Hello,

We are a small firm that builds walking aids to order for rehabilitation clinics and single users. We need a powered walking-assist exoskeleton for people who cannot use their legs. It must raise the wearer from a chair, walk, and climb stairs; the wearer balances on crutches. We expect to build 25 a year.

One machine must refit from wearer to wearer with hand tools and no spare parts. Wearers weigh up to 100 kg and stand 150 to 185 cm tall: 360 to 455 mm from hip to knee, 370 to 460 mm from knee to ankle, 350 to 400 mm across the hips.

Each hip and knee must give 50 N m rated, 100 N m peak and 183 degrees a second. The hip must move from 15 degrees back to 95 forward, the knee from straight to 100 degrees. We want three hours of use from a charge, at 25.2 V nominal, which the clinics' chargers suit.

Two carers lift it into place, so it may weigh 28 kg at most. It must pass a door with 750 mm clear, at any setting. It is used indoors and dry.

If the power fails, the knees must not give way, and one helper must then be able to seat the wearer. A helper behind must be able to stop the machine at once, and leaning back in a chair must not do so by accident.

Parts and labour should stay under EUR 18,000 a machine. We are a machining firm with two fitters. There is no money for moulds or dies, and our mills work mostly with a 6.35 mm cutter; smaller ones cost time. Please use standard metric fasteners, so that the clinics can replace them.

Kind regards

---

**What a leg has to carry**

Three cases size the legs. The first is a straight leg held out level. At the brief's longest limbs, 10 kg of thigh sits 0.196 m from the hip and 6 kg of shank and foot 0.73 m: 9.81 x (10 x 0.196 + 6 x 0.73) = 62 N m. The machine's own leg adds an estimated 32 N m. That makes 94 N m, which is peak duty for seconds only.

The second is late stance, with wearer and machine, 123 kg, on the ball of one foot. The ball is 94 mm ahead of the ankle, so the moment is 123 x 9.81 x 0.094 = 113 N m. The shoe's middle lies 72 mm inboard of the ankle joint, which adds 87 N m sideways.

The third is standing on one leg, an estimated 125 N m about the fore-and-aft axis at the hip.

**Keeping the drives inside a doorway**

The obvious drive is a motor and reducer on the joint's axis. With the thigh set widest, the link's outer face is 249 mm from the middle. A 76 mm motor and a reducer of about 45 mm bring the width to 740 mm before encoders and covers, and tilting the legs uses up the rest.

I lay the motor along the limb instead, with a ball screw, two push rods and a crank. The drive then stands 55 mm outside the link. The widest case is both hips set fully out and tilted 10 degrees, where the tips of the hip housings reach 651 mm.

**One drive for four joints**

The motor gives 0.45 N m rated and 1 N m peak. With a 1.5 mm lead and 90 % efficiency the screw pushes 2 x pi x 0.9 x 1 / 0.0015 = 3.77 kN at peak and 1.7 kN rated. The crank is 42 mm, so mid-travel gives 71 N m rated. Toward the ends the lever shortens: at 95 degrees of hip flexion it is 26.7 mm, which leaves 45 N m rated and 101 N m peak. A longer crank would restore the rated torque, but at 183 degrees a second it would take nearly all of the motor's 6,000 rpm; this one needs 5,400.

Two 51100 thrust bearings hold the screw. Their 14 kN static rating is 3.7 times the peak thrust and 2.8 times the 5 kN that a knee's brake can hold. A miniature rail takes the rods' side force off the screw. Crank, carrier, rods and shaft are 42CrMo4; frames and brackets are 7075-T6, to keep the mass down.

The joint turns in two F6805 bearings 33 mm apart, rated 4.6 kN static each. At the hip, one-legged standing loads each with 125 / 0.033 = 3.8 kN. Peak rod force at the same moment brings one to about 5.4 kN, before the weight itself. At the knee, the shoe's middle lies 123 mm inboard of the bearings. If the machine carries the wearer, the 114 kg above the knee load each with 114 x 9.81 x 0.123 / 0.033 = 4.2 kN as a couple. Half the weight itself brings one to 4.7 kN, just past its rating before any rod force. These bearings are the drive's weakest place. Larger ones, no closer together, must carry 4.7 + 5 / 2 = 7.2 kN each with the knee's brake holding; frame, mass and width have to be worked out anew.

**Knees that hold without power**

A self-locking trapezoidal screw would hold by itself. At about 30 % efficiency it would push only 1.26 kN, some 34 N m at the short levers. I keep the ball screw and put a permanent-magnet brake of 1.2 N m on each knee motor. It closes without power and holds 5 kN at the screw, or 114 to 210 N m at the knee.

To seat the wearer, a helper puts a 3 mm T-handle key through a hole under the knee into the screw's tip and winds against the brake. Ninety degrees takes 58.5 mm of nut travel, which is 39 turns. The key hangs on the back case. The hips have no brakes and swing free, as in plain leg braces with locked knees. The helper must bend both knees a little at a time, 2 x 39 = 78 turns in all, while the wearer holds the trunk on the crutches. A trial, with a slack hoist sling against a fall, must show before release that one helper is enough.

**Fitting one machine to many legs**

Links made to measure would need new parts for each wearer, so every length slides. The thigh link runs in a rectangular sleeve and sets from 340 to 470 mm, with 70 mm still engaged at the longest. The shank is a 22 mm post in a 28.6 mm tube, from 360 to 485 mm, with 52 mm engaged. The pelvis arms slide in a crossbar and leave 315 to 455 mm clear between the hip brackets.

The tilt settings are friction clamps with two M8 screws each at 40 N m. They hold an estimated 160 N m at the hip against 125, and 104 N m at the foot against 87. Walking loads them to and fro, and friction should then hold 1.8 times the load, so each clamp needs a positive lock, which is still to be worked out.

**Ankle and foot**

Powered ankles would add two drives of about 2.3 kg and pass 28 kg. I use springs. Two springs of 25.5 N/mm, preloaded by 9 mm at a 23 mm lever, centre the foot with 5.3 N m. The 113 N m goes into a solid stop on the post's shoulder. In the 22 mm post this and the sideways moment together give about 145 MPa, and 190 with the weight at the toe, where the stop takes 169 N m. 7075-T6 yields at about 500; fatigue at the grooves' ends and the collar's edge has still to be worked out. Force films under the heel and the ball of the foot tell the controller which foot is loaded.

**Back unit and supply**

A 6.35 mm plate carries the crossbar, battery, boards, cushions and two lifting handles. The pack is 25.2 V and 12 Ah, 302 Wh. The stop button is on the rear of the case, between two cheeks that stand 2 mm above it. It cuts both the motor supply and the brakes' own supply, so the knees lock.

**Making 25 a year without moulds**

One drive design makes batches of 100 from the same set-ups. The drive covers alone would need ten moulds, so they are printed in PA12 powder, as are the case, back shell and footbeds. Walls are 1.8 to 2.5 mm, and screw posts and vents need no tooling. Plates, straps' clamps and push rods are laser-cut. The clamping slots in crossbar and thigh link are 6.4 mm wide, so the 6.35 mm cutter fits them. Corset, cuff padding and belts are cut and sewn from padded cloth and webbing.

Motors, screws, rails, bearings, brakes, encoders, battery and computer are bought. The ball screw's ends and nut flange are machined to order.

**Cables, assembly and care**

Each drive has its own servo board and one 6.5 mm cable to the back, so few wires cross a joint. Each kind of sensor lead has its own size of plug. The knee cable runs freely through a guide clip at the hip. With every setting at its end, the stretch from the case to the clip on the thigh needs an estimated 752 of its 769 mm, so it must not be cut short.

The fitters press dowels into the bare frames and shafts first, so that the force on them does not pass through a bearing. Then come rail, screw, thrust bearings and motor, then crank, shaft and rods. The rail's screws are tightened after the nut has run from end to end. The rear cover goes on last, along its cables, and comes off first for service. Back unit, hips, thighs, knees, shanks and feet then bolt together in that order.

**Against the brief**

- No moulds or dies: met by the processes chosen. 25 a year: not shown; the hours of fitters and mills have to be added up.
- 6.35 mm cutter: missed in the shank post's two grooves. They fit the stop screw and the foot's lead, so they keep a smaller cutter and cost its time. Post, ankle fork and end bracket have inside corners of 3.3 mm, and the notches of the encoder's mount are 6.4 mm wide; corners of 2.5 to 3 mm and notches of 5 mm would take a smaller cutter too. The corners stay clear of the washers, spring caps and limit switches beside them.
- Leg lengths and hip width: met with hand tools and no new parts, 340 to 470, 360 to 485 and 315 to 455 mm.
- Travel: met, hip -21 to 108 degrees, knee -2 to 112.
- Rated 50 N m: missed at the ends. It holds from -12 to 83 degrees at the hip and from 8 to 103 degrees at the knee; the least is 45 N m at the hip and 47 at the straight knee. Whether the motor keeps its 0.45 N m inside the cover needs a heat run. The buyer must say whether this is enough or a larger, heavier motor is wanted.
- Peak 100 N m: to be tested. On paper the drive just gives it over the whole asked travel, with 101 N m at 95 degrees of hip flexion, and joint friction may use up that margin; the motor must then be larger. The joint bearings miss it when the machine carries the wearer on one leg.
- 183 degrees a second: 5,400 rpm is within the motor's 6,000 at nominal voltage, but its torque there and the ball nut's speed limit must be checked with their makers. Near the end of a charge, at 3 V a cell, 6,000 x 21 / 24 = 5,250 rpm misses it: a faster winding or an earlier cut-off is needed, then a test.
- 100 kg wearer, rising from a chair and stairs: missed by the knee's bearings if one machine leg alone carries the weight, 4.7 kN against 4.6, and by more with drive torque on stairs. The tilt clamps need their locks first; the rest is to be tested.
- Three hours: to be tested; the pack allows a mean of 100 W. 25.2 V: met.
- Mass under 28 kg: met on estimate as drawn. The budget was 23 kg; the pieces add up to 24.4 kg without cables, which adds 1 to 2 % to the leg loads above. The 3.6 kg left must take cables, larger bearings and tilt locks, so the sum is to be checked again with them.
- 750 mm door: met, 651 mm as drawn; the 99 mm left give larger bearings room.
- Indoor, dry use: met; the covers are vented and not sealed against water.
- Power failure: the knees hold 114 N m or more and can be wound down; to be tested with a wearer. On one leg the 1.12 kN above the knee slips the brake if it acts more than 0.10 to 0.19 m behind the joint, depending on its angle. The worst posture on stairs must be worked out first, and a stronger brake fitted if it passes this, with the parts that it loads sized anew. The free hips leave the trunk to the crutches while the helper winds.
- Stop from behind: the button cuts the motors and locks the knees; how far the unbraked hips run on is to be measured. Guard against a chair: met for a flat back; a soft one, which can bulge between the cheeks, is to be tested. It can also press the main switch, which stops the machine too and needs a guard.
- Standard metric fasteners: met for the screws. The hardened 2.5 mm washers of the tilt clamps are not a common size, so the clinics must keep spares.
- EUR 18,000: not costed; parts and labour have to be priced before release. The shared drive, printed covers and unpowered ankles serve it.

**Not yet fit for a wearer**

The model that follows has no larger joint bearings, positive tilt locks or main switch guard yet. These, the buyer's answer on rated torque, the trial of seating a wearer without power and the other open sums and tests above hold up its release.

design.py (build123d, millimetres) builds the pieces and their assembly, and ends with product, the parts list, where each made piece names the folder of its shop programs. Its other words: bodies: what moves as one, the first standing still; joins: how the copies of a body hold; joints: a tree, each at 0 in the pose drawn; stops: copies that meet at the end of a range; loops: pins that close a linkage; couples: gears, screws, belts and cables; followers: pushed along until they touch; springs: their two ends; cables: drawn only; order: each copy with the way it comes from, and how far; show: about six seconds of the product at work; stands: false if it is held, hung or bolted down; slings: cloth or cord fast to two bodies; yearly: how many are made in a year; spec: the ratings, loads, sizes and flows of such a product; drives: what moves each axis; tools: tool points with their payload; balances: it walks, flies, swims or balances. Part 1 of 5:

FILE: design.py
"""Lower-limb walking assist exoskeleton: powered hips and knees, sprung ankles, a back unit with the battery.

Leg pieces are drawn for the left leg with X to the rear, Y down and Z inboard; the right leg is its reflection in Z.
In a drive, X runs along the ball screw from the joint's axis to the motor and Y from that axis toward the screw.
Back pieces have X to the wearer's left, Y up from the hip axis and Z forward from the back plate's face.
"""
import functools
import math
from typing import NamedTuple

from build123d import *


# ---------------------------------------------------------------- Skeleton, settings and pose
HALF_WIDTH, HALF_WIDTH_RANGE = 238, (170, 240)  # to the middle of the thigh link
THIGH, THIGH_RANGE = 350, (340, 470)  # hip to knee
SHANK, SHANK_RANGE = 385, (360, 485)  # knee to ankle
ANKLE_HEIGHT = 90  # a shod ankle
HIP_RANGE, KNEE_RANGE = (-21, 108), (-2, 112)  # flexion
ANKLE_RANGE = (-25, 15)  # toe up
TILT_RANGE, FOOT_TILT_RANGE, SHIN_RANGE = (-3, 10), (0, 5), (-6, 26)  # inward, inward, forward
LEAN = 21  # the back, rearward
POSE = {"left": dict(hip=-9, knee=12, tilt=0), "right": dict(hip=20, knee=16, tilt=10)}
HIP_HEIGHT = ANKLE_HEIGHT + SHANK + THIGH * math.cos(math.radians(LEAN + POSE["left"]["hip"]))
HIP_SLOPE = 52  # of the hip's ball screw, from the rearward normal of the back
KNEE_OUTSET = 11  # of the knee drive, from the thigh's middle plane
HIP_CRANK, KNEE_CRANK = 8, 54  # of the cranks' arms, from the thigh's and the shank's X

# ---------------------------------------------------------------- Drive, the same at hips and knees
CRANK, ROD, SCREW_Y, LEAD = 42, 75.5, 35, 1.5
REAR_STOP, FRONT_STOP = 38.5, {"hip": 168.2, "knee": 153.2}  # crank angles: the carrier meets the wall; the crank's tail meets the stop pin, or the knee's ring on it
FLANK_CLEAR = 30  # the crank angle that the frame leaves room for
STOP_PIN, STOP_PIN_AT, CRANK_TAIL = 8, (27, -30), (24.5, 5)  # diameter; radius and angle; length and tip radius
FRAME_HALF, FRAME_BOSS, FRAME_NOSE = 20, 22, 30
SEAT, SEAT_SLOPE = 30, 7  # the frame's back: its distance from the axis and its angle to the screw
BEAM_Y, WALL_X, FRAME_END, FRAME_DEEP = 12, 123, 133, 57
FORK_HALF, FORK_END, FORK_R, WEB_HALF = 13.05, 32, 6.5, 6
CORNER_R = 3.3  # inside corners that a 6.35 cutter leaves
FRAME_POCKET, FRAME_POCKET_DEEP = ((80, -13, 4), (104, -11, 4), (104, 1, 4), (80, 1, 4)), 13
RAIL_SCREWS, RAIL_SCREW_SEAT = (38, 58, 78, 98), -3.5  # the rail's pitch of 20
BRACKET_SCREWS, BRACKET_DOWELS = ((70, -12), (70, 4), (127, 2)), ((109, -4), (127.5, 45.5))
NOSE_SCREWS, TAIL_SCREW = ((42, -8), (88, 7)), (117, 3)
SLEEVE_SCREWS = (54, 114)  # along the frame's back
BEARING_BORE, BEARING_D, BEARING_W, BEARING_RING, BEARING_FLANGE = 25, 37, 7, 28.8, (40, 1.5)  # F6805
RADIAL_BORE, RADIAL_D, RADIAL_W, RADIAL_RING = 10, 19, 5, 12.9  # 6800
TIGHT = 0.02  # of a joint bearing's seat in the frame
FLOAT = 0.02  # of the 6800's seat: its outer ring slides to where the thrust bearings put it, and its retaining compound then cures
THRUST_D, THRUST_W, THRUST_WASHER = 24, 9, 2.7  # 51100
SHAFT_D = BEARING_BORE + 0.01  # k5
SHAFT_END, SHAFT_SHOULDER, SHAFT_HOLLOW = -23, 28.5, 14
FLANGE_D, FLANGE_Z, HUB_CIRCLE = 45, (22, 28.5), 35
DOWEL_DEEP = 6  # a dowel is pressed in by half its length
CIRCLIP_GROOVE, CIRCLIP_THICK = (23.9, 1.3), 1.2  # DIN 471 25 x 1.2
KEY_W, KEY_H, KEY_L, KEY_SEAT, KEY_WAY = 8, 7, 25, 4, 3.3  # DIN 6885 A
MAGNET_D, MAGNET_H, HOLDER = 6, 2.5, (17, 6)  # the aluminium holder keeps the magnet 5.5 from the steel
FLAG_D, FLAG_H, FLAG_Z = 4, 2, 11.5  # the magnet in the nut carrier that the limit switches answer to
CRANK_HUB, CRANK_TIP, CRANK_HALF, CRANK_SLOT, CRANK_SLOT_X = 16.5, 7.5, 12.5, 6.5, 16.6
CRANK_ARM = 26  # from the keyway and the floor of the slot, which then clears the rail's end
PIN_Z, PIN_D, PIN_JOURNAL, PIN_L = 15, 7.97, 3.2, 5.2  # the rods' pins are one with the crank and the carrier: 90 MPa at their roots under the brake's 2.5 kN
PIN_GROOVE, PIN_CLIP_THICK = (7.6, 0.9), 0.8  # DIN 471 8 x 0.8
ROD_THICK, ROD_EYE, ROD_BOW, ROD_BUSH = 3.04, 7.4, (1.4, 12.5), (8, 10, 3)  # bowed round the frame's boss: its inner and outer edge
RAIL_X, RAIL_W, RAIL_H, RAIL_WAIST = (14.5, 122.5), 9, 6.5, 7.4  # miniature profile rail 9
CARRIAGE_L, CARRIAGE_W, CARRIAGE_GAP, CARRIAGE_H, CARRIAGE_HOLES = 28.9, 20, 2, 10, (10, 15)
CARRIER_FRONT, CARRIER_BELOW, CARRIER_GRIP = -18, 12, 2.2  # the rods' pins stand over the middle of the carriage
NUT_D, NUT_L, NUT_FLANGE, NUT_HOLES = 20, 32, (22, 30, 5), (16, 24)  # the flange is cut and drilled to order, to pass between the rods
LOCK_NUT, LOCK_PITCH = (18, 4), 0.75  # DIN 981 KM0
SCREW_D, SCREW_TIP, SCREW_X, SCREW_THREAD = 12, 6, (-1.5, 6, 123.3, 154, 163), 148.5  # tip, ball track, journal, coupling seat, end
END_POST, END_POST_TOP, END_BAR_Y, END_HALF, END_FOOT = (-1.5, 5.5), 28, 49, 6, (117.5, 13)  # the foot's inside corners clear the rear limit switch
END_SCREWS, END_BUSH = (52.5, 8), (6, 8, 6)
SWITCH, SWITCH_HOLE = (22, 8), 6  # Hall limit switch: length, square; its screw from the lead's end
SWITCH_FRONT, SWITCH_REAR = {"hip": 39, "knee": 46}, 98  # each trips about half a millimetre before the end of the range
KNEE_STOP_L = 16
AXLE_SLEEVE = (12.5, 1)
WIND_KEY, WIND_SOCKET, WIND_HOLE = (3, 100, 60), 4.5, 6  # a hexagon key in the screw's tip winds a knee against its brake: size, shaft and handle; depth; the cover's hole
MOTOR_SQUARE, MOTOR_PILOT, MOTOR_CIRCLE, MOTOR_SHAFT = 40, 30, 46, 8  # 40 mm servo flange
MOTOR_L, MOTOR_FLANGE, MOTOR_SHAFT_L, MOTOR_STUB, ROTOR_D = 76, 7, 13, (6, 9), 22
THRUST_PLATE, THRUST_WEB, SPIGOT = 9, (5.3, 7.8), 2
THRUST_SEAT = (27, 4.2)  # in the frame's wall, for the plate's spigot and the first thrust bearing
LANTERN_L, LANTERN_WINDOW, LANTERN_RIB = 36, (18, 23, 21.5), (7, 3)
COUPLING_D, COUPLING_L, COUPLING_HUB, COUPLING_SET, SHAFT_FLAT = 24, 20, 7.5, (4, 8), 0.5
COUPLING_SCREWS = (COUPLING_HUB / 2, COUPLING_L - COUPLING_HUB / 2)
BRAKE_D, BRAKE_L, BRAKE_CIRCLE, BRAKE_DISC, BRAKE_SINK = 40, 22, 32, (26, 4), 7
BOARD_THICK = 1.6
SERVO_BOARD, SERVO_X, SERVO_HOLES = (98, 36), 184, ((-37, -9.5), (-37, 9.5), (-11, -9.5), (-11, 9.5))
SERVO_PLUGS = {"supply": (-45, 0), "bus": (-44, -14.5), "joint": (-43.5, 14.5), "front limit": (-28, 14.5), "rear limit": (-20, 14.5), "foot": (-20, -14.5),
               "motor": (37.5, 0), "sensors": (0, 14.3), "brake": (45, -14.3)}
ENCODER_D, ENCODER_Z, ENCODER_SCREWS = 36, -26.2, 28
MOUNT_D, MOUNT_FLOOR, MOUNT_FOOT, MOUNT_SCREWS, MOUNT_TURN = 43, 3, (9, 1.9), (33, 58), 5  # the cup that holds the joint's encoder on the frame
MOUNT_NOTCH = (45, 6.4)  # for its lead: angle, width
LANTERN_X = FRAME_END + THRUST_PLATE
MOTOR_X = LANTERN_X + LANTERN_L

# ---------------------------------------------------------------- Drive covers
COVER_WALL, COVER_GAP, COVER_R = 1.8, 0.3, 3
SEAM_X, SPLIT_Z = 102, -3
COVER_OUT, COVER_IN, COVER_RAISED, RAISED_X = -24, 22.5, 32, 50
COVER_BACK, COVER_DEEP = 33, 60
NOSE_CHIN = ((-8, COVER_DEEP, 14), (-38, 44, 14), (-54.5, 6.5, 10))
DRUM_D, DRUM_Z, DRUM_R = 64, -31.6, 6
# Sections of the tails: x, back, belly, outer side, inner side, corner radius
HIP_TAIL = ((SEAM_X, None, COVER_DEEP, COVER_OUT, COVER_RAISED, 3), (135, -16.7, 60, -27, 32, 4), (160, -12.5, 60, -27, 32, 4), (190, -7, 59.5, -24, 32, 4),
            (220, -2, 59, -23, 32, 4), (258, 5, 58, -23, 32, 4), (315, 15, 29, -22, 31, 4), (320, 16.5, 25.5, -20, 29, 3))
HIP_BEVEL = 4.5  # along the inner edge of the hip tail's back
KNEE_TAIL = ((SEAM_X, None, COVER_DEEP, COVER_OUT, COVER_IN, 3), (124, -18, 60, -25, 22.5, 4), (150, -14.8, 60, -31, 22.5, 7), (185, -9, 59.5, -31, 22.5, 7),
             (220, -2.5, 59, -27, 22.5, 7), (258, 6, 58, -23, 22.5, 6), (276.5, 11, 57.5, -22.5, 22.5, 9), (279, 14, 54, -19.5, 19.5, 9))
CABLE_D, LEAD_D, GUIDE_D = 6.5, 1.8, 7  # a P-clip grips the cable; it runs in a guide clip
HIP_CABLE_HOLE, HIP_CLIP, LANTERN_CLIP = (178, 24.45), (139, -38), 166.5
KNEE_CABLE_BOSS = (120, 156, 38, -28, 14)  # from, to, y, z, diameter
LEAD_HOLE = (143, 3)  # for the foot's lead
PLUG_WAY = (5.5, CABLE_D + 1)  # between centres, and width: an XT30 plug passes, so a tail slides along its finished cable
VENTS, VENT = (146, 153, 160, 202, 209, 216, 223, 230, 237, 244), (2.5, 26)  # in the tails' bellies, which face away from the wearer

# ---------------------------------------------------------------- Thigh
HUB_R, LINK_THICK, LINK_DEEP, DOWEL_HOLE = 26, 18.8, 25.1, 5.02
LINK_Z = FLANGE_Z[0] + 1 + LINK_THICK / 2  # of a link's middle plane, in its drive
LINK_END, LINK_KNUCKLE, LINK_THROAT, LINK_BEVEL = 275, 28, 52, 1.5
SLEEVE, SLEEVE_WALL, SLEEVE_SPAN = (31.75, 25.4), 3.175, (40, 265)  # span: above the knee
LINK_FRONT = -SEAT - SLEEVE[0] + SLEEVE_WALL
GROOVE_W, GROOVE_DEEP, SLOT_W = 11.5, 10, 6.4
STRIP, STRIP_PITCH = (32, 11.112, 6.35), 20
THIGH_CLAMP = 215  # above the knee
ACCESS_D, DISC = 12, (18, 0.4)  # a screw's head passes one wall of the sleeve, and a disc covers the hole
END_PLUG, END_PLUG_SCREWS = 7.5, (3.5, 6.5)  # closes the sleeve's lower end; its two screws: from that end, from the middle
CLIP_THICK, CLIP_REACH = 4.76, 17
CUFF_PIVOTS, CUFF_RANGE = {"Lower": 99, "Upper": 181}, (-18, 8)  # above the knee; an empty cuff droops, and a worn one tips up to lie flat on the thigh
CUFF_RAIL_W, CUFF_RAIL_WEB, CUFF_RAIL_FLOOR, CUFF_SCREWS = 28, 4, 7.5, 22
CUFF_PIN, SWIVEL, SWIVEL_R, SWIVEL_RISE = 6, (16, 34), 5.5, 6.5  # the swivel: width, length; from its pin to the rail's floor and to the shell

# ---------------------------------------------------------------- Shank, ankle and foot
TUBE_AT, TUBE_D, TUBE_Y = (18, 19), 28.575, (70, 292)
TUBE_SEAT, TUBE_BORE = 28, 22.1  # its ends are turned and its bore is reamed
HEAD_SQUARE, HEAD_END, HEAD_BOLTS = 36, 106, (87, 99)
HEAD_RAMP_OUT, HEAD_RAMP_IN, HEAD_BLEND = (38, 68), (31, 58), 8
COLLAR_D, COLLAR_H, COLLAR_LUG, COLLAR_SCREW, COLLAR_SLIT = 35, 28, (29, 20), 23, 1.6
# In late stance the ankle's stop takes 123 kg on the ball of the foot, 113 N m, and 169 at the toe: post, fork, foot bracket and sole are sized for these
POST_D, POST_TOP, POST_TONGUE, POST_TAIL = 22, 245, 12, (8, 13.6, 29)  # the tail: width, from, to; its root's corners clear the spring caps
POST_CROWN = (10, 30)  # below the springs' axis the tail's flanks curve in, so that they push on the middle of each cap: radius, angle
POST_HEAD, POST_NECK, POST_BLEND = 37, -23, 25  # the head's shoulder is the ankle's stop
STOP_GROOVE, LEAD_GROOVE = (4.2, 3), (2.5, 2.5)  # in the post's outer and inner side, where that moment gives no stress
ANKLE_PIN, ANKLE_BUSH, ANKLE_EAR = 12, (12, 14, 12), 13
FORK_THICK, FORK_BODY, FORK_POCKET, FORK_TONGUE, FORK_EAVES = 24, (50, 10, 36.7), (25, 33.2, 5.8), (11, 73), 20  # the pocket takes the corners under the post's shoulder
SPRING_Y, SPRING_D, SPRING_WIRE, SPRING_COILS, SPRING_FITTED, SPRING_FREE = 23, 18, 2.8, 7, 40, 49  # 25.5 N/mm, ends closed and ground, shot-peened
CAP_THICK, CAP_SPIGOT = 1, (12, 3)  # the cap between each spring and the tail; its spigot: diameter, length
PLUG_D, PLUG_PITCH, PLUG_L, SPRING_BORE = 20, 1.5, 5, 45.85
FOOT_TILT_Y, FOOT_EAR, FOOT_NOSE, FOOT_HALF = 66, (-36, 41), (-76, 72), 12  # the bracket is a buttress from the fork's tongue to the ball of the foot: its crest and its nose
FOOT_SCREWS = [(x, z) for x in (-56, -19) for z in (-7, 7)]
FOOT_LOCK_Y, FOOT_LOCK_HOLE = 48, 11.5  # the tilt's second bolt: the pair holds 104 N m
SOLE_THICK, TREAD_THICK = 7.94, 2
SOLE_Y = ANKLE_HEIGHT - TREAD_THICK - SOLE_THICK
SHOE_Z = 72  # the shoe's middle line, inboard of the ankle and square to its axis
SOLE = ((52, -30, 14), (52, 34, 20), (-10, 43, 80), (-88, 43, 40), (-140, 24, 8), (-140, -20, 8), (-98, -39, 40))  # x, and inboard of that line
SOLE_TAB = ((-80, -17, 8), (8, -17, 20))
TOE_SLOTS, TOE_SLOT_ANGLE = ((-130, -10, 12), (-124.5, 0, 34), (-113, 1, 48), (-101, 2, 50)), 125  # x, inboard, length
TOE_SLOT_W = 5.6  # the narrowest that the laser cuts in this plate
FILM_D, FILM_THICK, FILMS = 18, 6.5, ((30, 0), (-94, 19))  # under the heel and the inner ball of the foot; their buttons stand 0.5 above the footbed
FOOTBED = ((50, -28, 12), (50, 32, 18), (-10, 36, 60), (-88, 36, 20), (-115, 29, 5), (-69, -36, 6), (-42, -36, 30))
FOOTBED_THICK, FOOTBED_BEND, LEAD_WAY = 6, -76, (3, 2.2)  # the channel for the films' leads: where it turns; width, height
SHIN_TOP, SHIN_FRONT, SHIN_HALF, SHIN_GUIDE = 80, -56, 15, 4
SHIN_ARM, SHIN_POST, SHIN_POST_W = (22, 14, -6.5), (-80, -66, 141), 34  # the shin takes 860 N at the knee's peak torque, and 1.8 kN on its brake
SHIN_HEAD = (-96, 87, 15)  # the arm's round head, over the shell: its front, its underside and its radius
SHIN_SCREWS = [(y, z) for y in (101, 131) for z in (-10, 10)]
KNOB_X, KNOB_FLATS, KNOB_H, KNOB_SCREW = -40, 25, 14, 8

# ---------------------------------------------------------------- Back unit
PLATE_Y, PLATE_THICK = 141.2, 6.35  # behind the hip axis
PLATE_HALF = ((140, 28, 8), (140, 212, 15), (127, 230, 15), (127, 262, 18), (120, 299, 10), (82, 334, 60), (65, 363, 4), (102, 359, 8), (102, 377, 8), (50, 386, 30))
SHELL_HALF = ((101, 259, 8), (101, 224, 2.5), (129, 224, 10), (129, 262, 20), (122, 300, 12), (84, 335, 62), (53, 388, 14))
SHELL_H, SHELL_WALL, SHELL_R, SHELL_SCREWS, SHELL_SEAT = 15, 2.2, 2, ((45, 374), (108, 288)), 7.8
SHELL_SCALLOPS = ((18, 55), (28, 20))  # each screw lies in a scallop that is open to the edge: width, and the way it opens
SHELL_RIM = (3, 5)  # round the top cushion: gap, and the bevel's width and depth
TOP_CUSHION = ((80, 282, 20), (50, 364, 66))
MID_CUSHION = ((98, 120, 14), (98, 256, 14))
CUSHION_H, CUSHION_R, CUSHION_CLOTH = 28, 10, 1
HANDLE = ((68, 369.5), (136, 366, 24), (186, 270, 22), (156, 238, 16), (104, 238))
HANDLE_W, HANDLE_THICK, HANDLE_TOP, HANDLE_FOOT = 16, 6.35, ((77, 369), (94, 368)), (114, 238)  # and its screws
GRIP_L, GRIP_W, GRIP_H, GRIP_SCREW, GRIP_AT = 84, 26, 22, 26, 53  # 30 clear of the shell, for the fingers
LOOP_SCREWS = (14, 378)
ARM_Y, PIVOT_Y, LOCK_Y = 68, 54, 22
ARM_INNER, ARM_HEAD, ARM_BOTTOM = 168, (-20, 13), 8
ARM_SCREWS = (-132, -112)  # the arm is solid, since the hip's torque twists it; its screws run in a slot of the crossbar, whose ends are the stops
BAR_HALF, BAR_H, BAR_DEEP, BAR_SCREWS = 145, 48, 23.5, (30, 85)
ARM_FACE = PLATE_Y + PLATE_THICK + 0.15
LUG, LUG_TOP, LUG_BOTTOM, LUG_HALF, BRACKET_THICK = 17.7, 66, 12, 12.4, 9.5
# The hip bracket carries the trunk's and the swing leg's weight in a one-legged stance, 125 N m about the fore-and-aft axis, besides the hip's torque
BRACKET_PLATE = ((58, 30, 20), (58, -21.5, 8), (134, -9, 8), (134, 56, 20))  # in the drive's X and Y
BRACKET_RAMP, BRACKET_BLEND = (20, 60), 20  # along the drive's Y, the plate thickens to the whole lug
BRACKET_RELIEF = (17, 0.8)  # in its underside, for the end of the carrier's pin
BRACKET_WAY = ((56.5, 17), (135.5, 17), (135.5, 53), (140, 62), (71.5, 62), (56.5, 31))  # what it takes from the hip's covers
BELLY_STEP = 68  # from here to the seam the parting of nose and cap steps in, so that the nose goes on over the bracket
BATTEN, BATTEN_AT, BATTEN_PITCH = (20, 120), (116, 152), 85
CASE, CASE_Y, CASE_WALL, CASE_R = (160, 238, 72), 227, 2.5, 10
CASE_EARS, GLAND_Y, GLAND_DEPTHS = ((50, 100.5), (45, 353.5)), 256, (24, 46)
STOP_AT, SWITCH_AT, START_AT, CHARGE_AT = (44, 312), (-32, 260), (0, 260), (32, 260)
KEY_AT, KEY_EYES = (45, CASE_Y + CASE[1] / 2 + 2.5, -45), 33  # the winding key lies in two eyes on top of the case, and a magnet keeps it there
STOP_GUARD = (42, 48, 29, 26)  # two cheeks that keep a chair's back off the stop button: inside, outside, height, gap
RESISTOR, RESISTOR_AT, RESISTOR_HOLES = (38, 25, 2, 12), (38, 251), 30  # SOT-227: length, width, base, height
BATTERY, BATTERY_Y, BATTERY_SCREWS = (148, 104, 63), 174, (60, 57.5)  # 21700 cells, 2 long, 4 high and 3 nested deep; the protection board takes three of the 24 places
STANDOFF, EAR = 6, 3.8  # under the boards; thickness of the case's and the battery's ears
# Boards on the back plate: size, middle, pitch of the four holes
BOARDS = {"Power board": ((84, 74), (-30, 303), (77, 67)), "Controller board": ((56, 60), (44, 309), (49, 53)), "Computer": ((65, 30), (-18, 247), (58, 23))}
POWER_PLUGS = {"battery": (-25, 30), "charge": (-4, 30), "main": (15, 32), "start": (-37, -23), "stop": (-37, 21), "controller": (-37, 2), "resistor": (37, -21)}
DRIVE_PLUGS, DRIVE_PLUG_Y = {"left hip": -24, "left knee": -8, "right hip": 8, "right knee": 24}, -32
FUSE_AT, FUSE_PEG = (-21, 14), 2.4
CONTROLLER_PLUGS = {"power": (22, -9), "computer": (0, -25)}

# ---------------------------------------------------------------- Cuffs, corset and straps
# Padded cloth is faced with loop velour, so a hook tape grips it anywhere along its length
WEBBING, CUFF_SHEET, SHIN_SHEET, PADDING, TAPE = 1.5, 4.76, 9.53, 5, 1.5
STRAP_CLAMP, BELT_CLAMP, BELT_SCREWS, CLAMP_THICK = (50, 14), (25, 18), 13, 2.28  # bars that squeeze the straps' ends
BAR_THICK, LOCK_L, LOCK_BAR, LOCK_SLOT, RING_L = 4.6, 34, 5, 4, 24  # of buckles, ladder locks and rings
BUCKLE, BUCKLE_SOCKET = (49, 31, 8), 31
# Middle lines, as corners with their radii. Thigh cuffs: x to the rear, y inboard from the seat
CUFFS = {"Upper": (((-34, CUFF_SHEET / 2), (104, CUFF_SHEET / 2, 46), (104, 62, 41), (88, 104, 30), (34, 134, 12), (-40, 30)), 85),
         "Lower": (((-34, CUFF_SHEET / 2), (92, CUFF_SHEET / 2, 41), (92, 54, 41), (76, 96, 30), (28, 118, 12), (-38, 20)), 55)}
SHELL_END = 31  # past the cuff's rear inner corner; from there on the cuff is soft, and opens to a thigh of 175
GUARD = (68, 140)
ANCHOR_SCREW, PAD_SCREW, STRAP_SCREWS = 8, 11, 26  # from the shell's front end; from its inner end; across the strap
SHIN_CUFF, SHIN_CUFF_H, SHIN_CUFF_Y = ((-SHIN_POST_W / 2, 0), (84, 0, 82), (126, 60)), 50, 116  # x inboard, y to the rear
SHIN_PAD_H, SHIN_PAD_Y, SHIN_PAD_THICK = 80, 100, 5
SHIN_STRAP_W, SHIN_STRAP_Y = 44, 124
SHIN_FLAP, SHIN_ROLL = (21, 72), 27.5  # the liner's end turns back beside the calf, and its hook tape holds the pad: calves to 440 round
# The instep's two wings lap over each other and fold right back; x inboard across the shoe, y up
WING_TAB, WING_SIDE, WING_TOP, INSTEP_THICK = 15, 41, 79, 3
OUTER_INSTEP = ((-WING_TAB, INSTEP_THICK / 2), (-WING_SIDE, INSTEP_THICK / 2, 5), (-WING_SIDE, 52, 22), (-25, WING_TOP, 14), (18, WING_TOP))
INNER_INSTEP = ((WING_TAB, INSTEP_THICK / 2), (WING_SIDE, INSTEP_THICK / 2, 5), (WING_SIDE, 54, 22), (27, WING_TOP + INSTEP_THICK, 14), (-14, WING_TOP + INSTEP_THICK))
INSTEP_X, INSTEP_W, INSTEP_SCREWS = -44, 76, (42, 9)  # the screws: apart, and from the tab's end
HEEL_AT, HEEL_RISE, HEEL_REACH, HEEL_W = (-52, 36), 16, 110, 46
CORSET_THICK, CORSET_TOP, CORSET_SIDE, CORSET_BOTTOM = 5, 215, -8, -60
CORSET_BACK = PLATE_Y - CORSET_THICK / 2
CORSET_HALF = ((101, CORSET_BACK), (172, CORSET_BACK, 7.5), (172, 86, 36), (88, 57, 110))  # x, and y behind the hip axis
# Empty, each wing has a pleat at its root and runs on round to the far side. Drawn out, the two close on trunks of 700 to 1170 round,
# by a hook tape at the end of each
CORSET_PLEAT, WING_END = ((145, CORSET_BACK, 7.5), (97, 91, 7.5), (112, 76, 7.5)), 19.5  # a wing ends so far before the far rear corner
FLAP_Y, FLAP_TONGUE, FLAP_THICK, BINDING = (160, 228), (62, 37, 95), 3, 8
BELT_Y, BELT_W, BUCKLE_X, BELT_LOCK_X, BELT_SLIDER_AT = 25, 25, -38, 48, 47  # a slider sits on each flank
SIDE_LOCK_Y, SIDE_STRAP_AT, CENTRE_STRAP_W = 172, 39, 30
BELT_TAIL = (145, 130)  # the left belt's spare length, doubled; with the right one's the belt lets out from 530 to 900
CUFF_STRAP_W, CUFF_LOCK_AT = 50, 41  # the lock: before the cuff's front corner
CUFF_SPARE = (80, 76, 76)  # folded on the cuff: the upper one lets out from 400 to 620 round, the lower from 350 to 570
# The foot strap closes on itself: its pad and its tail are lined with tape that has hooks and loops on one face, and its webbing, the wings and the heel band are faced with velour.
# Round a shoe of 250 it grips with the whole pad; round one of 380 it still comes back 130 through its ring, and all of that grips
FOOT_STRAP_W, FOOT_STRAP_L, FOOT_STRAP_SWING, PULL_TAB = 50, 110, 45, (20, 110)  # the same cut on both feet; the tail: sewn on, free
PAD_BARE = 13  # the pad's end that the webbing is sewn to

# At each powered joint: N m, N m, degrees a second. The screw pushes 1.7 kN rated and 3.77 kN peak, on a lever of 23 to 42.
SPECS = dict(rated=50, peak=100, speed=183)

# ---------------------------------------------------------------- Standard fasteners
PITCH = {2: 0.4, 3: 0.5, 4: 0.7, 5: 0.8, 6: 1, 8: 1.25}
CLEAR = {3: 3.4, 4: 4.5, 5: 5.5, 6: 6.6, 8: 9}
KEY_SIZE = {2: 1.5, 3: 2.5, 4: 3, 5: 4, 6: 5, 8: 6}
CAP_HEAD = {2: 3.8, 3: 5.5, 4: 7, 5: 8.5, 6: 10, 8: 13}  # ISO 4762
BUTTON_HEAD = {3: (5.7, 1.65, 2), 4: (7.6, 2.2, 2.5), 5: (9.5, 2.75, 3), 6: (10.5, 3.3, 4), 8: (14, 4.4, 5)}  # ISO 7380: diameter, height, key
COUNTERBORE = {3: 6, 4: 8, 5: 9.5, 6: 11}
SUNK_HEAD = {3: 6.72, 4: 8.96, 5: 11.2}  # ISO 10642
WASHER = {4: 0.8, 6: 1.6, 8: 2.5}  # thickness: ISO 7089; the M8 is thick and hardened, to bridge the slots of the tilt clamps

PX, NX, PY, NY, PZ, NZ = (1, 0, 0), (-1, 0, 0), (0, 1, 0), (0, -1, 0), (0, 0, 1), (0, 0, -1)
SIDES = (-1, 1)


# ================================================================ Drawing aids
def polar(r, angle):
    return r * math.cos(math.radians(angle)), r * math.sin(math.radians(angle))


def swung(points, angle):
    """The corners turned about the origin."""
    c, s = polar(1, angle)
    return [(c * x - s * y, s * x + c * y, *r) for x, y, *r in points]


def both_sides(half):
    """The corners of one side, and their reflections in X in the opposite order."""
    return [*half, *((-x, y, *r) for x, y, *r in reversed(half))]


def tangent(point, r, side):
    """Where a line from the point touches the circle about the origin."""
    return polar(r, math.degrees(math.atan2(point[1], point[0]) + side * math.acos(r / math.hypot(*point[:2]))))


def turn_at(before, corner, after):
    """The ways into and out of a corner, and its angle, positive to the left."""
    a, b = (Vector(corner[:2]) - Vector(before[:2])).normalized(), (Vector(after[:2]) - Vector(corner[:2])).normalized()
    return a, b, math.atan2(a.cross(b).Z, a.dot(b))


def left_of(way):
    return Vector(-way.Y, way.X)


def moved_corner(before, corner, after, by):
    a, b, angle = turn_at(before, corner, after)
    at = Vector(corner[:2]) + (left_of(a) + left_of(b)) * (by / (1 + a.dot(b)))
    return (at.X, at.Y, max(corner[2] - math.copysign(1, angle) * by, 0)) if len(corner) > 2 else (at.X, at.Y)


def inset(points, by):
    """An anticlockwise outline, moved inward."""
    return [moved_corner(points[k - 1], p, points[(k + 1) % len(points)], by) for k, p in enumerate(points)]


def sketch(points, plane=Plane.XY):
    """The face inside the corners; a third number rounds its corner."""
    runs = []
    for k, corner in enumerate(points):
        at, r = Vector(corner[:2]), corner[2] if len(corner) > 2 else 0
        a, b, angle = turn_at(points[k - 1], corner, points[(k + 1) % len(points)])
        reach = r * math.tan(abs(angle) / 2)
        crown = at + (b - a).normalized() * (r / math.cos(angle / 2) - r) if reach else at
        runs.append((at - a * reach, crown, at + b * reach))
    edges = []
    for (_, _, last), (start, crown, end) in zip(runs[-1:] + runs, runs):
        if (start - last).length > 1e-6:
            edges.append(Edge.make_line(last, start))
        if (end - start).length > 1e-6:
            edges.append(Edge.make_three_point_arc(start, crown, end))
    return plane * Face(Wire(edges))


def prism(points, start, end, plane=Plane.XY, mode=Mode.ADD):
    """Sketches the corners on the plane and extrudes them from start to end along its normal."""
    return extrude(sketch(points, plane.offset(start)), end - start, dir=plane.z_dir, mode=mode)


def box(x0, x1, y0, y1, r=0):
    return [(x0, y0, r), (x1, y0, r), (x1, y1, r), (x0, y1, r)]


def slot(x0, x1, y, width):
    """The corners of a slot between two centres on a line along X."""
    return box(x0 - width / 2, x1 + width / 2, y - width / 2, y + width / 2, width / 2)


def hexagon(flats, r=0):
    return [(*polar(flats / math.sqrt(3), 60 * k), r) for k in range(6)]


def facing(at, out):
    return Location(Plane(origin=at, z_dir=out))


def on_face(out, *spots):
    """Places for holes in a face that looks along out."""
    return Locations(*(facing(at, out) for at in spots))


class Turned(BasePartObject):
    """A round feature about the Z of each place, from its (radius, z) corners."""

    def __init__(self, profile, mode=Mode.ADD):
        section = Face(Wire.make_polygon([(r, 0, z) for r, z in profile]))
        super().__init__(Solid.revolve(section, 360, Axis.Z), mode=mode)


def boss(d, start, end, mode=Mode.ADD):
    Turned([(0, start), (d / 2, start), (d / 2, end), (0, end)], mode)


def ring(bore_d, d, start, end):
    Turned([(bore_d / 2, start), (d / 2, start), (d / 2, end), (bore_d / 2, end)])


def bore(d, depth, lead=0):
    """A flat-bottomed or through hole, with a lead-in chamfer."""
    mouth = [(d / 2 + lead, 0), (d / 2, -lead)] if lead else [(d / 2, 0)]
    Turned([(0, 0), *mouth, (d / 2, -depth), (0, -depth)], Mode.SUBTRACT)


def drilled(d, depth):
    Turned([(0, 0), (d / 2, 0), (d / 2, -depth), (0, -depth - d / 2 * math.tan(math.radians(31)))], Mode.SUBTRACT)


def tapped(d, depth):
    """A blind thread, and its core hole three pitches deeper."""
    bore(d, depth)
    drilled(d - PITCH[d], depth + 3 * PITCH[d])


def counterbored(d, depth, sink):
    bore(CLEAR[d], depth)
    bore(COUNTERBORE[d], sink)


def countersunk(d, depth):
    bore(CLEAR[d], depth, lead=(SUNK_HEAD[d] - CLEAR[d]) / 2)


def right_hand(left_piece, plane=Plane.XY):
    with BuildPart() as piece:
        add(mirror(left_piece, plane, mode=Mode.PRIVATE))
    return piece.part


# ================================================================ Bands: sheet, padding and webbing that bend one way
class Band(NamedTuple):
    route: list  # the middle line in XY
    thick: float
    edges: object  # the width along Z, or its (low, high) at each corner of the route
    corner: float = 0  # radius at the free ends
    holes: tuple = ()  # leg, along it from its start (its end, if negative), z, diameter
    shapes: dict = {}  # leg: its own outline, about its middle
    sunk: tuple = ()  # along the first leg, z, thread: countersunk from the route's left


def spot(route, leg, along, lift=0):
    """A point on a leg of the route, from the leg's first corner (from its last, if negative), lifted to the left."""
    a, b = Vector(route[leg][:2]), Vector(route[leg + 1][:2])
    way = (b - a).normalized()
    at = (a if along >= 0 else b) + way * along + left_of(way) * lift
    return at.X, at.Y


def layer(route, start, end, lift):
    """The middle line of what lies on a stretch of the route; start and end are (leg, along)."""
    corners = [moved_corner(*route[k - 1:k + 2], lift) for k in range(start[0] + 1, end[0] + 1)]
    return [spot(route, *start, lift), *corners, spot(route, *end, lift)]


def hooked(route, side, tail):
    """The route with its end turned back round a buckle's bar, to the left (1) or the right (-1)."""
    way = (Vector(route[-1][:2]) - Vector(route[-2][:2])).normalized()
    over = Vector(route[-1][:2]) + left_of(way) * side * (BAR_THICK + WEBBING)
    end = over - way * tail
    return [*route[:-1], (*route[-1][:2], 1.5 * WEBBING), (over.X, over.Y, 1.5 * WEBBING), (end.X, end.Y)]


def folded(route, side, *tails):
    """The route round a buckle's bar, with its spare length laid to and fro."""
    for k, tail in enumerate(tails):
        route = hooked(route, side * (-1) ** k, tail)
    return route


def woven(route, leg, at, side):
    """The route with a hump in that leg, to the left (1) or the right (-1), over the middle bar of a ladder lock that lies about the point."""
    along, reach = math.dist(route[leg][:2], at), LOCK_L / 2 - LOCK_BAR - LOCK_SLOT
    hump = [(*spot(route, leg, along + s * reach, up * side * (BAR_THICK + WEBBING)), 1.5 * WEBBING) for s, up in ((-1, 0), (-1, 1), (1, 1), (1, 0))]
    return [*route[:leg + 1], *hump, *route[leg + 1:]]


def cut_to(route, length):
    """The route with its last leg made so long that the flat strip has that length."""
    bends = [(abs(turn_at(*route[k - 1:k + 2])[2]), route[k][2]) for k in range(1, len(route) - 1)]
    before = sum(math.dist(a[:2], b[:2]) for a, b in zip(route, route[1:-1])) - sum(r * (2 * math.tan(angle / 2) - angle) for angle, r in bends)
    return [*route[:-1], spot(route, len(route) - 2, length - before)]


def leg_plane(route, leg, along=0, lift=0):
    """X along the leg, Y along the band's Z, and Z to the right of the route."""
    way = (Vector(route[leg + 1][:2]) - Vector(route[leg][:2])).normalized()
    return Plane(origin=spot(route, leg, along, lift), x_dir=way, z_dir=-left_of(way))


def stretches(band):
    """For each leg: its plane, its length, its outline, and the bend after it (angle, middle radius, low and high edge)."""
    route, last = band.route, len(band.route) - 2
    edges = band.edges if isinstance(band.edges, list) else [(-band.edges / 2, band.edges / 2)] * len(route)
    angles = [0, *(turn_at(*route[k - 1:k + 2])[2] for k in range(1, last + 1)), 0]
    reach = [p[2] * math.tan(abs(a) / 2) if a else 0 for p, a in zip(route, angles)]
    for k in range(last + 1):
        length = math.dist(route[k][:2], route[k + 1][:2]) - reach[k] - reach[k + 1]
        r0, r1 = band.corner * (k == 0), band.corner * (k == last)
        shape = [(0, edges[k][0], r0), (length, edges[k + 1][0], r1), (length, edges[k + 1][1], r1), (0, edges[k][1], r0)]
        if k in band.shapes:
            low, high = band.shapes[k]
            shape[1:1] = [(x + length / 2, *rest) for x, *rest in low]
            shape[-1:-1] = [(x + length / 2, *rest) for x, *rest in reversed(high)]
        yield leg_plane(route, k, reach[k]), length, shape, (angles[k + 1], route[k + 1][2], *edges[k + 1]) if k < last else None


def bent(band):
    half = band.thick / 2
    with BuildPart() as strip:
        for k, (plane, length, shape, bend) in enumerate(stretches(band)):
            prism(shape, -half, half, plane)
            with Locations(plane):
                for _, along, z, d in (hole for hole in band.holes if hole[0] == k):
                    with Locations((along % length, z, half)):
                        bore(d, band.thick)
                for along, z, d in band.sunk * (k == 0):
                    with on_face(NZ, (along, z, -half)):
                        countersunk(d, band.thick)
            if bend:
                angle, r, low, high = bend
                end = Plane(origin=plane.origin + plane.x_dir * length, x_dir=-plane.z_dir, z_dir=plane.x_dir)
                hinge = Axis(end.origin + end.x_dir * math.copysign(r, angle), (0, 0, angle))
                revolve(sketch(box(-half, half, low, high), end), hinge, abs(math.degrees(angle)))
    return strip.part


# ================================================================ Drive
def back_y(x, distance=SEAT):
    """The Y of the line that runs along the frame's back at that distance from the joint."""
    return x * math.tan(math.radians(SEAT_SLOPE)) - distance / math.cos(math.radians(SEAT_SLOPE))


def nut_x(crank_angle):
    x, y = polar(CRANK, crank_angle)
    return x + math.sqrt(ROD ** 2 - (SCREW_Y - y) ** 2)


CRANK_TAPER = math.degrees(math.asin((CRANK_HUB - CRANK_TIP) / CRANK))
TAIL_TAPER = math.degrees(math.asin((CRANK_HUB - CRANK_TAIL[1]) / CRANK_TAIL[0]))
STOP_LEAN = math.degrees(math.acos((CRANK_HUB + STOP_PIN / 2) / STOP_PIN_AT[0]))  # of the tail's flank, where it meets the pin
TAIL_ANGLE = STOP_PIN_AT[1] + STOP_LEAN + TAIL_TAPER - 90 - FRONT_STOP["hip"]
KNEE_STOP_D = 2 * (polar(STOP_PIN_AT[0], STOP_LEAN - FRONT_STOP["hip"] + FRONT_STOP["knee"])[0] - CRANK_HUB)
CRANK_PIN = polar(CRANK, CRANK_ARM)
CARRIER_X = (CARRIER_FRONT, WALL_X - nut_x(REAR_STOP))
MOUNT_HOLES = [polar(r, MOUNT_TURN) for r in MOUNT_SCREWS]
MOTOR_HOLES = [polar(MOTOR_CIRCLE / 2, 45 + 90 * k) for k in range(4)]
HUB_DOWEL, *HUB_SCREWS = [polar(HUB_CIRCLE / 2, 60 * k) for k in range(6)]
SEAT_OUT = (*polar(1, SEAT_SLOPE - 90), 0)
CARRIAGE_SCREWS = [(a * CARRIAGE_HOLES[0] / 2, b * CARRIAGE_HOLES[1] / 2) for a in SIDES for b in SIDES]
NUT_SCREWS = [(a * NUT_HOLES[0] / 2, b * NUT_HOLES[1] / 2) for a in SIDES for b in SIDES]
CARRIER_TOP = BEAM_Y + CARRIAGE_H - SCREW_Y


def make_drive_frame():
    flank = FLANK_CLEAR + CRANK_TAPER
    stop_root = polar(CRANK_HUB, flank - 90)
    stop_end = (stop_root[0] + (BEAM_Y - stop_root[1]) / math.tan(math.radians(flank)), BEAM_Y)
    nose = (FRAME_NOSE, back_y(FRAME_NOSE), 12)
    beam = [tangent(nose, FRAME_BOSS, -1), nose, (FRAME_END, back_y(FRAME_END)), (FRAME_END, FRAME_DEEP), (WALL_X, FRAME_DEEP), (WALL_X, BEAM_Y), stop_end, stop_root]
    with BuildPart() as frame:
        with BuildSketch() as side:
            Circle(FRAME_BOSS)
            add(sketch(beam))
            fillet(side.vertices().sort_by_distance((FRAME_BOSS, 0, 0))[0], CORNER_R)
            with Locations((WALL_X - CORNER_R, BEAM_Y)):  # lets the rail run up to the wall
                Circle(CORNER_R, mode=Mode.SUBTRACT)
        extrude(amount=FRAME_HALF, both=True)
        prism(box(FORK_END, stop_end[0], 0, BEAM_Y), -WEB_HALF, WEB_HALF)
        prism(box(-2 * FRAME_BOSS, FORK_END, -FORK_HALF, FORK_HALF, FORK_R), -FRAME_DEEP, FRAME_DEEP, Plane.XZ, Mode.SUBTRACT)
        for s in SIDES:
            face, out = s * FRAME_HALF, (0, 0, s)
            prism(FRAME_POCKET, face, face - s * FRAME_POCKET_DEEP, mode=Mode.SUBTRACT)
            with on_face(out, (0, 0, face)):
                bore(BEARING_FLANGE[0] + 0.5, BEARING_FLANGE[1])
                bore(BEARING_D - TIGHT, FRAME_HALF)  # F6805, N7
            with on_face(out, (0, 0, face - s * BEARING_FLANGE[1])):
                bore(BEARING_D - TIGHT, 1, lead=0.3)
            with on_face(out, *((x, y, face) for x, y in BRACKET_SCREWS)):
                tapped(6, 10.5)
            with on_face(out, *((x, y, face) for x, y in BRACKET_DOWELS)):
                drilled(5, 7)  # H7, for an m6 dowel
            with on_face(out, *((x, y, face) for x, y in (*NOSE_SCREWS, TAIL_SCREW, *MOUNT_HOLES))):
                tapped(3, 7)
            with on_face(SEAT_OUT, *((x, y, s * KNEE_OUTSET) for x, y in swung([(x, -SEAT) for x in SLEEVE_SCREWS], SEAT_SLOPE))):
                tapped(6, 10.5)
        with on_face(PZ, (*polar(*STOP_PIN_AT), FRAME_HALF)):
            bore(STOP_PIN - TIGHT, 2 * FRAME_HALF)
        with on_face(NY, *((x, -SEAT, 0) for x in RAIL_SCREWS)):
            counterbored(3, SEAT + BEAM_Y, SEAT + RAIL_SCREW_SEAT)
        wall = FRAME_END - WALL_X
        with on_face(PX, (FRAME_END, SCREW_Y, 0)):
            bore(THRUST_SEAT[0] + 0.02, THRUST_SEAT[1], lead=0.5)
        with on_face(PX, (FRAME_END - THRUST_SEAT[1], SCREW_Y, 0)):
            bore(RADIAL_D + FLOAT, wall - THRUST_SEAT[1], lead=0.3)  # 6800, G7
        with on_face(PX, *((FRAME_END, SCREW_Y + y, z) for y, z in MOTOR_HOLES)):
            bore(4, wall)
        with on_face(PX, *((FRAME_END, END_SCREWS[0], s * END_SCREWS[1]) for s in SIDES)):
            counterbored(3, wall, 4)
    return frame.part

def make_joint_shaft():
    r, groove = SHAFT_D / 2, -FRAME_HALF - CIRCLIP_GROOVE[1]
    with BuildPart() as shaft:
        Turned([(0, SHAFT_END), (r - 0.5, SHAFT_END), (r, SHAFT_END + 0.5), (r, groove), (CIRCLIP_GROOVE[0] / 2, groove), (CIRCLIP_GROOVE[0] / 2, -FRAME_HALF),
                (r, -FRAME_HALF), (r, FRAME_HALF), (SHAFT_SHOULDER / 2, FRAME_HALF), (SHAFT_SHOULDER / 2, FLANGE_Z[0]), (FLANGE_D / 2 - 0.01, FLANGE_Z[0]),
                (FLANGE_D / 2 - 0.01, FLANGE_Z[1] - 0.5), (FLANGE_D / 2 - 0.51, FLANGE_Z[1]), (0, FLANGE_Z[1])])
        with on_face(PZ, (0, 0, FLANGE_Z[1])):
            bore(SHAFT_HOLLOW, FLANGE_Z[1] - SHAFT_END)
        with on_face(NZ, (0, 0, SHAFT_END)):
            bore(*HOLDER)
        with on_face(PZ, *((x, y, FLANGE_Z[1]) for x, y in (HUB_DOWEL, *HUB_SCREWS))):
            bore(5, FLANGE_Z[1] - FLANGE_Z[0])
        prism(slot((KEY_W - KEY_L) / 2, (KEY_L - KEY_W) / 2, 0, KEY_W), -r, KEY_SEAT - BEARING_BORE / 2, Plane.ZY, Mode.SUBTRACT)  # DIN 6885
    return shaft.part


def make_magnet_holder():
    """Z = 0 is flush with the shaft's end."""
    with BuildPart() as holder:
        boss(HOLDER[0] - 0.04, 0, HOLDER[1])
        with on_face(NZ, (0, 0, 0)):
            bore(MAGNET_D + 0.1, MAGNET_H)
    return holder.part


def make_encoder_mount():
    """Z = 0 lies on the frame, and the cup stands toward +Z. Its bore centres the encoder, and the countersunk screws centre its foot."""
    seat, (wide, thick) = -FRAME_HALF - ENCODER_Z, MOUNT_FOOT
    with BuildPart() as mount:
        with BuildSketch() as plan:
            Circle(MOUNT_D / 2)
            add(sketch(slot(0, MOUNT_SCREWS[1], 0, wide)))
            fillet([v for v in plan.vertices() if abs(abs(v.Y) - wide / 2) < 1e-6 and v.X < MOUNT_D / 2], CORNER_R)
        extrude(amount=thick)
        boss(MOUNT_D, 0, seat + MOUNT_FLOOR)
        boss(ENCODER_D + 0.1, 0, seat, Mode.SUBTRACT)
        for s in SIDES:
            prism(swung(box(0, MOUNT_D, -MOUNT_NOTCH[1] / 2, MOUNT_NOTCH[1] / 2), s * MOUNT_NOTCH[0]), 0, seat - 1, mode=Mode.SUBTRACT)
        with on_face(NZ, *((0, s * ENCODER_SCREWS / 2, seat) for s in SIDES)):
            bore(2, MOUNT_FLOOR)
        with on_face(PZ, *((x, 0, thick) for x in MOUNT_SCREWS)):
            countersunk(3, thick)
    return mount.part


PIN_SIDE = [(PIN_D / 2, PIN_Z), (PIN_D / 2, PIN_Z + PIN_JOURNAL), (PIN_GROOVE[0] / 2, PIN_Z + PIN_JOURNAL), (PIN_GROOVE[0] / 2, PIN_Z + PIN_JOURNAL + PIN_GROOVE[1]),
            (PIN_D / 2, PIN_Z + PIN_JOURNAL + PIN_GROOVE[1]), (PIN_D / 2, PIN_Z + PIN_L - 0.3), (PIN_D / 2 - 0.3, PIN_Z + PIN_L)]


def rod_pins():
    """A pin on each side, with its circlip's groove and a lead-in."""
    for s in SIDES:
        Turned([(r, s * z) for r, z in ((0, PIN_Z), *PIN_SIDE, (0, PIN_Z + PIN_L))])


def make_crank():
    with BuildPart() as crank:
        with BuildSketch():
            Circle(CRANK_HUB)
            for length, tip, taper, angle in ((CRANK, CRANK_TIP, CRANK_TAPER, CRANK_ARM), (*CRANK_TAIL, TAIL_TAPER, CRANK_ARM + TAIL_ANGLE)):
                flank = polar(1, 90 - taper)
                with Locations(polar(length, angle)):
                    Circle(tip)
                add(sketch(swung([(x + r * flank[0], s * r * flank[1]) for x, r, s in ((0, CRANK_HUB, -1), (length, tip, -1), (length, tip, 1), (0, CRANK_HUB, 1))], angle)))
        extrude(amount=CRANK_HALF, both=True)
        boss(SHAFT_SHOULDER, BEARING_W - FRAME_HALF, FRAME_HALF - BEARING_W)  # bears on the inner rings only
        with Locations(CRANK_PIN):
            boss(2 * CRANK_TIP - 2, -PIN_Z, PIN_Z)
            rod_pins()
        prism(box(CRANK_SLOT_X, 2 * CRANK, -CRANK, CRANK), -CRANK_SLOT, CRANK_SLOT, mode=Mode.SUBTRACT)  # straddles the screw and the rail
        for s in SIDES:
            with on_face((0, 0, s), (0, 0, s * (FRAME_HALF - BEARING_W))):
                bore(SHAFT_D + 0.02, FRAME_HALF, lead=0.3)
        prism(box(0, BEARING_BORE / 2 + KEY_WAY, -KEY_W / 2, KEY_W / 2), -PIN_Z, PIN_Z, mode=Mode.SUBTRACT)  # DIN 6885
    return crank.part


def make_push_rod():
    inner, outer = ((ROD / 2, y, 40) for y in ROD_BOW)
    (x0, y0), (x1, y1) = tangent(inner, ROD_EYE, -1), tangent(outer, ROD_EYE, 1)
    with BuildPart() as rod:
        with BuildSketch():
            add(sketch([(x0, y0), inner, (ROD - x0, y0), (ROD - x1, y1), outer, (x1, y1)]))
            with Locations((0, 0), (ROD, 0)):
                Circle(ROD_EYE)
                Circle(ROD_BUSH[1] / 2, mode=Mode.SUBTRACT)  # H7; a wrapped bush is sold oversize for it
        extrude(amount=ROD_THICK / 2, both=True)
    return rod.part


def make_nut_carrier():
    with BuildPart() as carrier:
        prism(box(*CARRIER_X, CARRIER_TOP, CARRIER_BELOW), -PIN_Z, PIN_Z)
        with on_face(NX, (CARRIER_X[0], 0, 0)):
            bore(NUT_D + 0.03, CARRIER_X[1] - CARRIER_X[0], lead=0.5)
        with on_face(NX, *((CARRIER_X[0], y, z) for y, z in NUT_SCREWS)):
            tapped(3, 6)
        rod_pins()
        with on_face(PY, *((x, CARRIER_BELOW, z) for x, z in CARRIAGE_SCREWS)):
            counterbored(3, CARRIER_BELOW - CARRIER_TOP, CARRIER_BELOW - CARRIER_TOP - CARRIER_GRIP)
        with on_face(PY, *((0, CARRIER_BELOW, s * FLAG_Z) for s in SIDES)):  # one pocket for each leg
            bore(FLAG_D + 0.1, FLAG_H)
    return carrier.part


def make_end_bracket():
    bar, foot = END_HALF, END_FOOT[1]
    plan = [(END_POST[0], -bar), (END_FOOT[0], -bar, CORNER_R), (END_FOOT[0], -foot), (WALL_X, -foot), (WALL_X, foot), (END_FOOT[0], foot), (END_FOOT[0], bar, CORNER_R), (END_POST[0], bar)]
    middle = (END_BAR_Y + FRAME_DEEP) / 2
    with BuildPart() as bracket:
        prism(plan, -FRAME_DEEP, -END_BAR_Y, Plane.XZ)
        prism(box(*END_POST, END_POST_TOP, END_BAR_Y), -bar, bar)
        with on_face(NX, (END_POST[0], SCREW_Y, 0)):
            bore(END_BUSH[1], END_POST[1] - END_POST[0], lead=0.3)
        with on_face(PX, *((WALL_X, END_SCREWS[0], s * END_SCREWS[1]) for s in SIDES)):
            bore(3, WALL_X - END_FOOT[0] + CORNER_R)
        with on_face(PZ, *((x, middle, bar) for x in (*SWITCH_FRONT.values(), SWITCH_REAR))):
            bore(3, 2 * bar)
    return bracket.part


def make_knee_stop():
    """A ring on the stop pin: it ends the knee's travel at 2 degrees of overextension."""
    with BuildPart() as stop_ring:
        ring(STOP_PIN + 0.1, KNEE_STOP_D, -KNEE_STOP_L / 2, KNEE_STOP_L / 2)
    return stop_ring.part


def make_axle_sleeve():
    with BuildPart() as sleeve:
        ring(RADIAL_BORE + 0.1, AXLE_SLEEVE[0], 0, AXLE_SLEEVE[1])
    return sleeve.part


def make_thrust_plate():
    half = MOTOR_SQUARE / 2
    with BuildPart() as plate:
        prism(box(-half, half, -half, half, 2), 0, THRUST_PLATE)
        boss(THRUST_SEAT[0] - 0.02, -SPIGOT, 0)
        boss(MOTOR_PILOT - 0.12, THRUST_PLATE, THRUST_PLATE + SPIGOT)
        with on_face(NZ, (0, 0, -SPIGOT)):
            bore(THRUST_D + 0.3, SPIGOT + THRUST_WEB[0], lead=0.3)
        with on_face(PZ, (0, 0, THRUST_PLATE + SPIGOT)):
            bore(THRUST_D + 0.3, THRUST_PLATE + SPIGOT - THRUST_WEB[1], lead=0.3)
            bore(RADIAL_BORE + 2, THRUST_PLATE)
        with on_face(PZ, *((x, y, THRUST_PLATE) for x, y in MOTOR_HOLES)):
            bore(CLEAR[4], THRUST_PLATE)
    return plate.part


def make_motor_bracket():
    half, top = MOTOR_SQUARE / 2, -MOTOR_SQUARE / 2 - LANTERN_RIB[1]
    wide, long, middle = LANTERN_WINDOW
    with BuildPart() as bracket:
        prism(box(-half, half, -half, half, 2), 0, LANTERN_L)
        for x in {across for _, across in SERVO_HOLES}:  # ribs that carry the servo board and take its heat
            prism(box(x - LANTERN_RIB[0] / 2, x + LANTERN_RIB[0] / 2, top, -half), 0, LANTERN_L)
        for out, z in ((PZ, LANTERN_L), (NZ, 0)):
            with on_face(out, (0, 0, z)):
                bore(MOTOR_PILOT + 0.02, LANTERN_L, lead=0.5)
        with on_face(PZ, *((x, y, LANTERN_L) for x, y in MOTOR_HOLES)):
            bore(CLEAR[4], LANTERN_L)
        prism(box(-wide / 2, wide / 2, middle - long / 2, middle + long / 2, CORNER_R), -half, 0, Plane.XZ, Mode.SUBTRACT)  # reaches the coupling
        with on_face(PX, (half, 0, LANTERN_CLIP - LANTERN_X)):  # for the hip's cable clip, on either side
            bore(4, MOTOR_SQUARE)
        with on_face(NY, *((across, top, SERVO_X + along - LANTERN_X) for along, across in SERVO_HOLES)):
            tapped(3, 5.5)
    return bracket.part


def bare_board(size, holes):
    with BuildPart() as board:
        prism(box(-size[0] / 2, size[0] / 2, -size[1] / 2, size[1] / 2), 0, BOARD_THICK)
        with on_face(PZ, *((x, y, BOARD_THICK) for x, y in holes)):
            bore(3.2, BOARD_THICK)
    return board.part


def make_servo_board():
    return bare_board(SERVO_BOARD, SERVO_HOLES)


# ================================================================ Drive covers
def nose_outline():
    chin = NOSE_CHIN[-1]
    brow = math.degrees(math.atan2(chin[1], chin[0]) + math.acos(COVER_BACK / math.hypot(*chin[:2])))
    back = 270 + SEAT_SLOPE
    crown = polar(COVER_BACK / math.cos(math.radians(back - brow) / 2), (back + brow) / 2)
    end = SEAM_X + 20
    return [(end, back_y(end, COVER_BACK)), (end, COVER_DEEP), *NOSE_CHIN, (*crown, COVER_BACK)]


def nose_body(wall, start, end):
    """The nose between two heights, less a wall, with the edge of its end face rounded; it runs on past the seam."""
    with BuildPart() as body:
        prism(inset(nose_outline(), wall), start, end)
        fillet(body.faces().sort_by(Axis.Z)[-1 if end > start else 0].edges(), COVER_R - wall)
    return body.part


def drum_body(wall):
    with BuildPart() as drum:
        boss(DRUM_D - 2 * wall, DRUM_Z + wall, COVER_OUT + 5)
        fillet(drum.faces().sort_by(Axis.Z)[0].edges(), DRUM_R - wall)
    return drum.part


def raised_body(wall):
    """The swelling on a hip's inner nose that hides the bracket."""
    with BuildPart() as body:
        prism(inset([(RAISED_X, back_y(RAISED_X, COVER_BACK), 6), *nose_outline()[:2], (RAISED_X, COVER_DEEP, 6)], wall), COVER_IN - 6, COVER_RAISED - wall)
        fillet(body.faces().sort_by(Axis.Z)[-1].edges(), COVER_R - wall)
    return body.part


def cover_posts(spots, seat, outside, grip):
    """Posts from a cover's wall to their seat on the frame, sunk so that a screw's head lies grip from the seat."""
    s = math.copysign(1, outside)
    with on_face((0, 0, s), *((x, y, outside) for x, y in spots)):
        boss(9, -abs(outside - seat), -0.5)
        bore(CLEAR[3], abs(outside - seat))
        if abs(outside - seat) > grip + 0.01:
            bore(6.4, abs(outside - seat) - grip)


def cut_at_seam():
    prism(box(SEAM_X - COVER_GAP, 2 * SEAM_X, -2 * COVER_DEEP, 2 * COVER_DEEP), 2 * DRUM_Z, 2 * COVER_RAISED, mode=Mode.SUBTRACT)


def sleeve_room(extra=0.0, start=SLEEVE_SPAN[0] - 1):
    """What the thigh's sleeve takes from a knee cover: its side view, and the heights of its sides."""
    side = swung(box(start, SLEEVE_SPAN[1] + 30, -2 * SEAT, COVER_GAP + extra - SEAT), SEAT_SLOPE)
    return side, KNEE_OUTSET - SLEEVE[1] / 2 - COVER_GAP - extra, COVER_RAISED


def belly_step(gap, top, mode):
    """The cap's tongue in the belly or, with a gap round it, its notch in a nose."""
    prism(box(BELLY_STEP - gap, SEAM_X, COVER_DEEP - COVER_WALL - gap, COVER_DEEP + gap), SPLIT_Z, top + gap, mode=mode)


COVER_GRIP, TONGUE_TOP = COVER_IN - FRAME_HALF, FRAME_HALF - 0.8
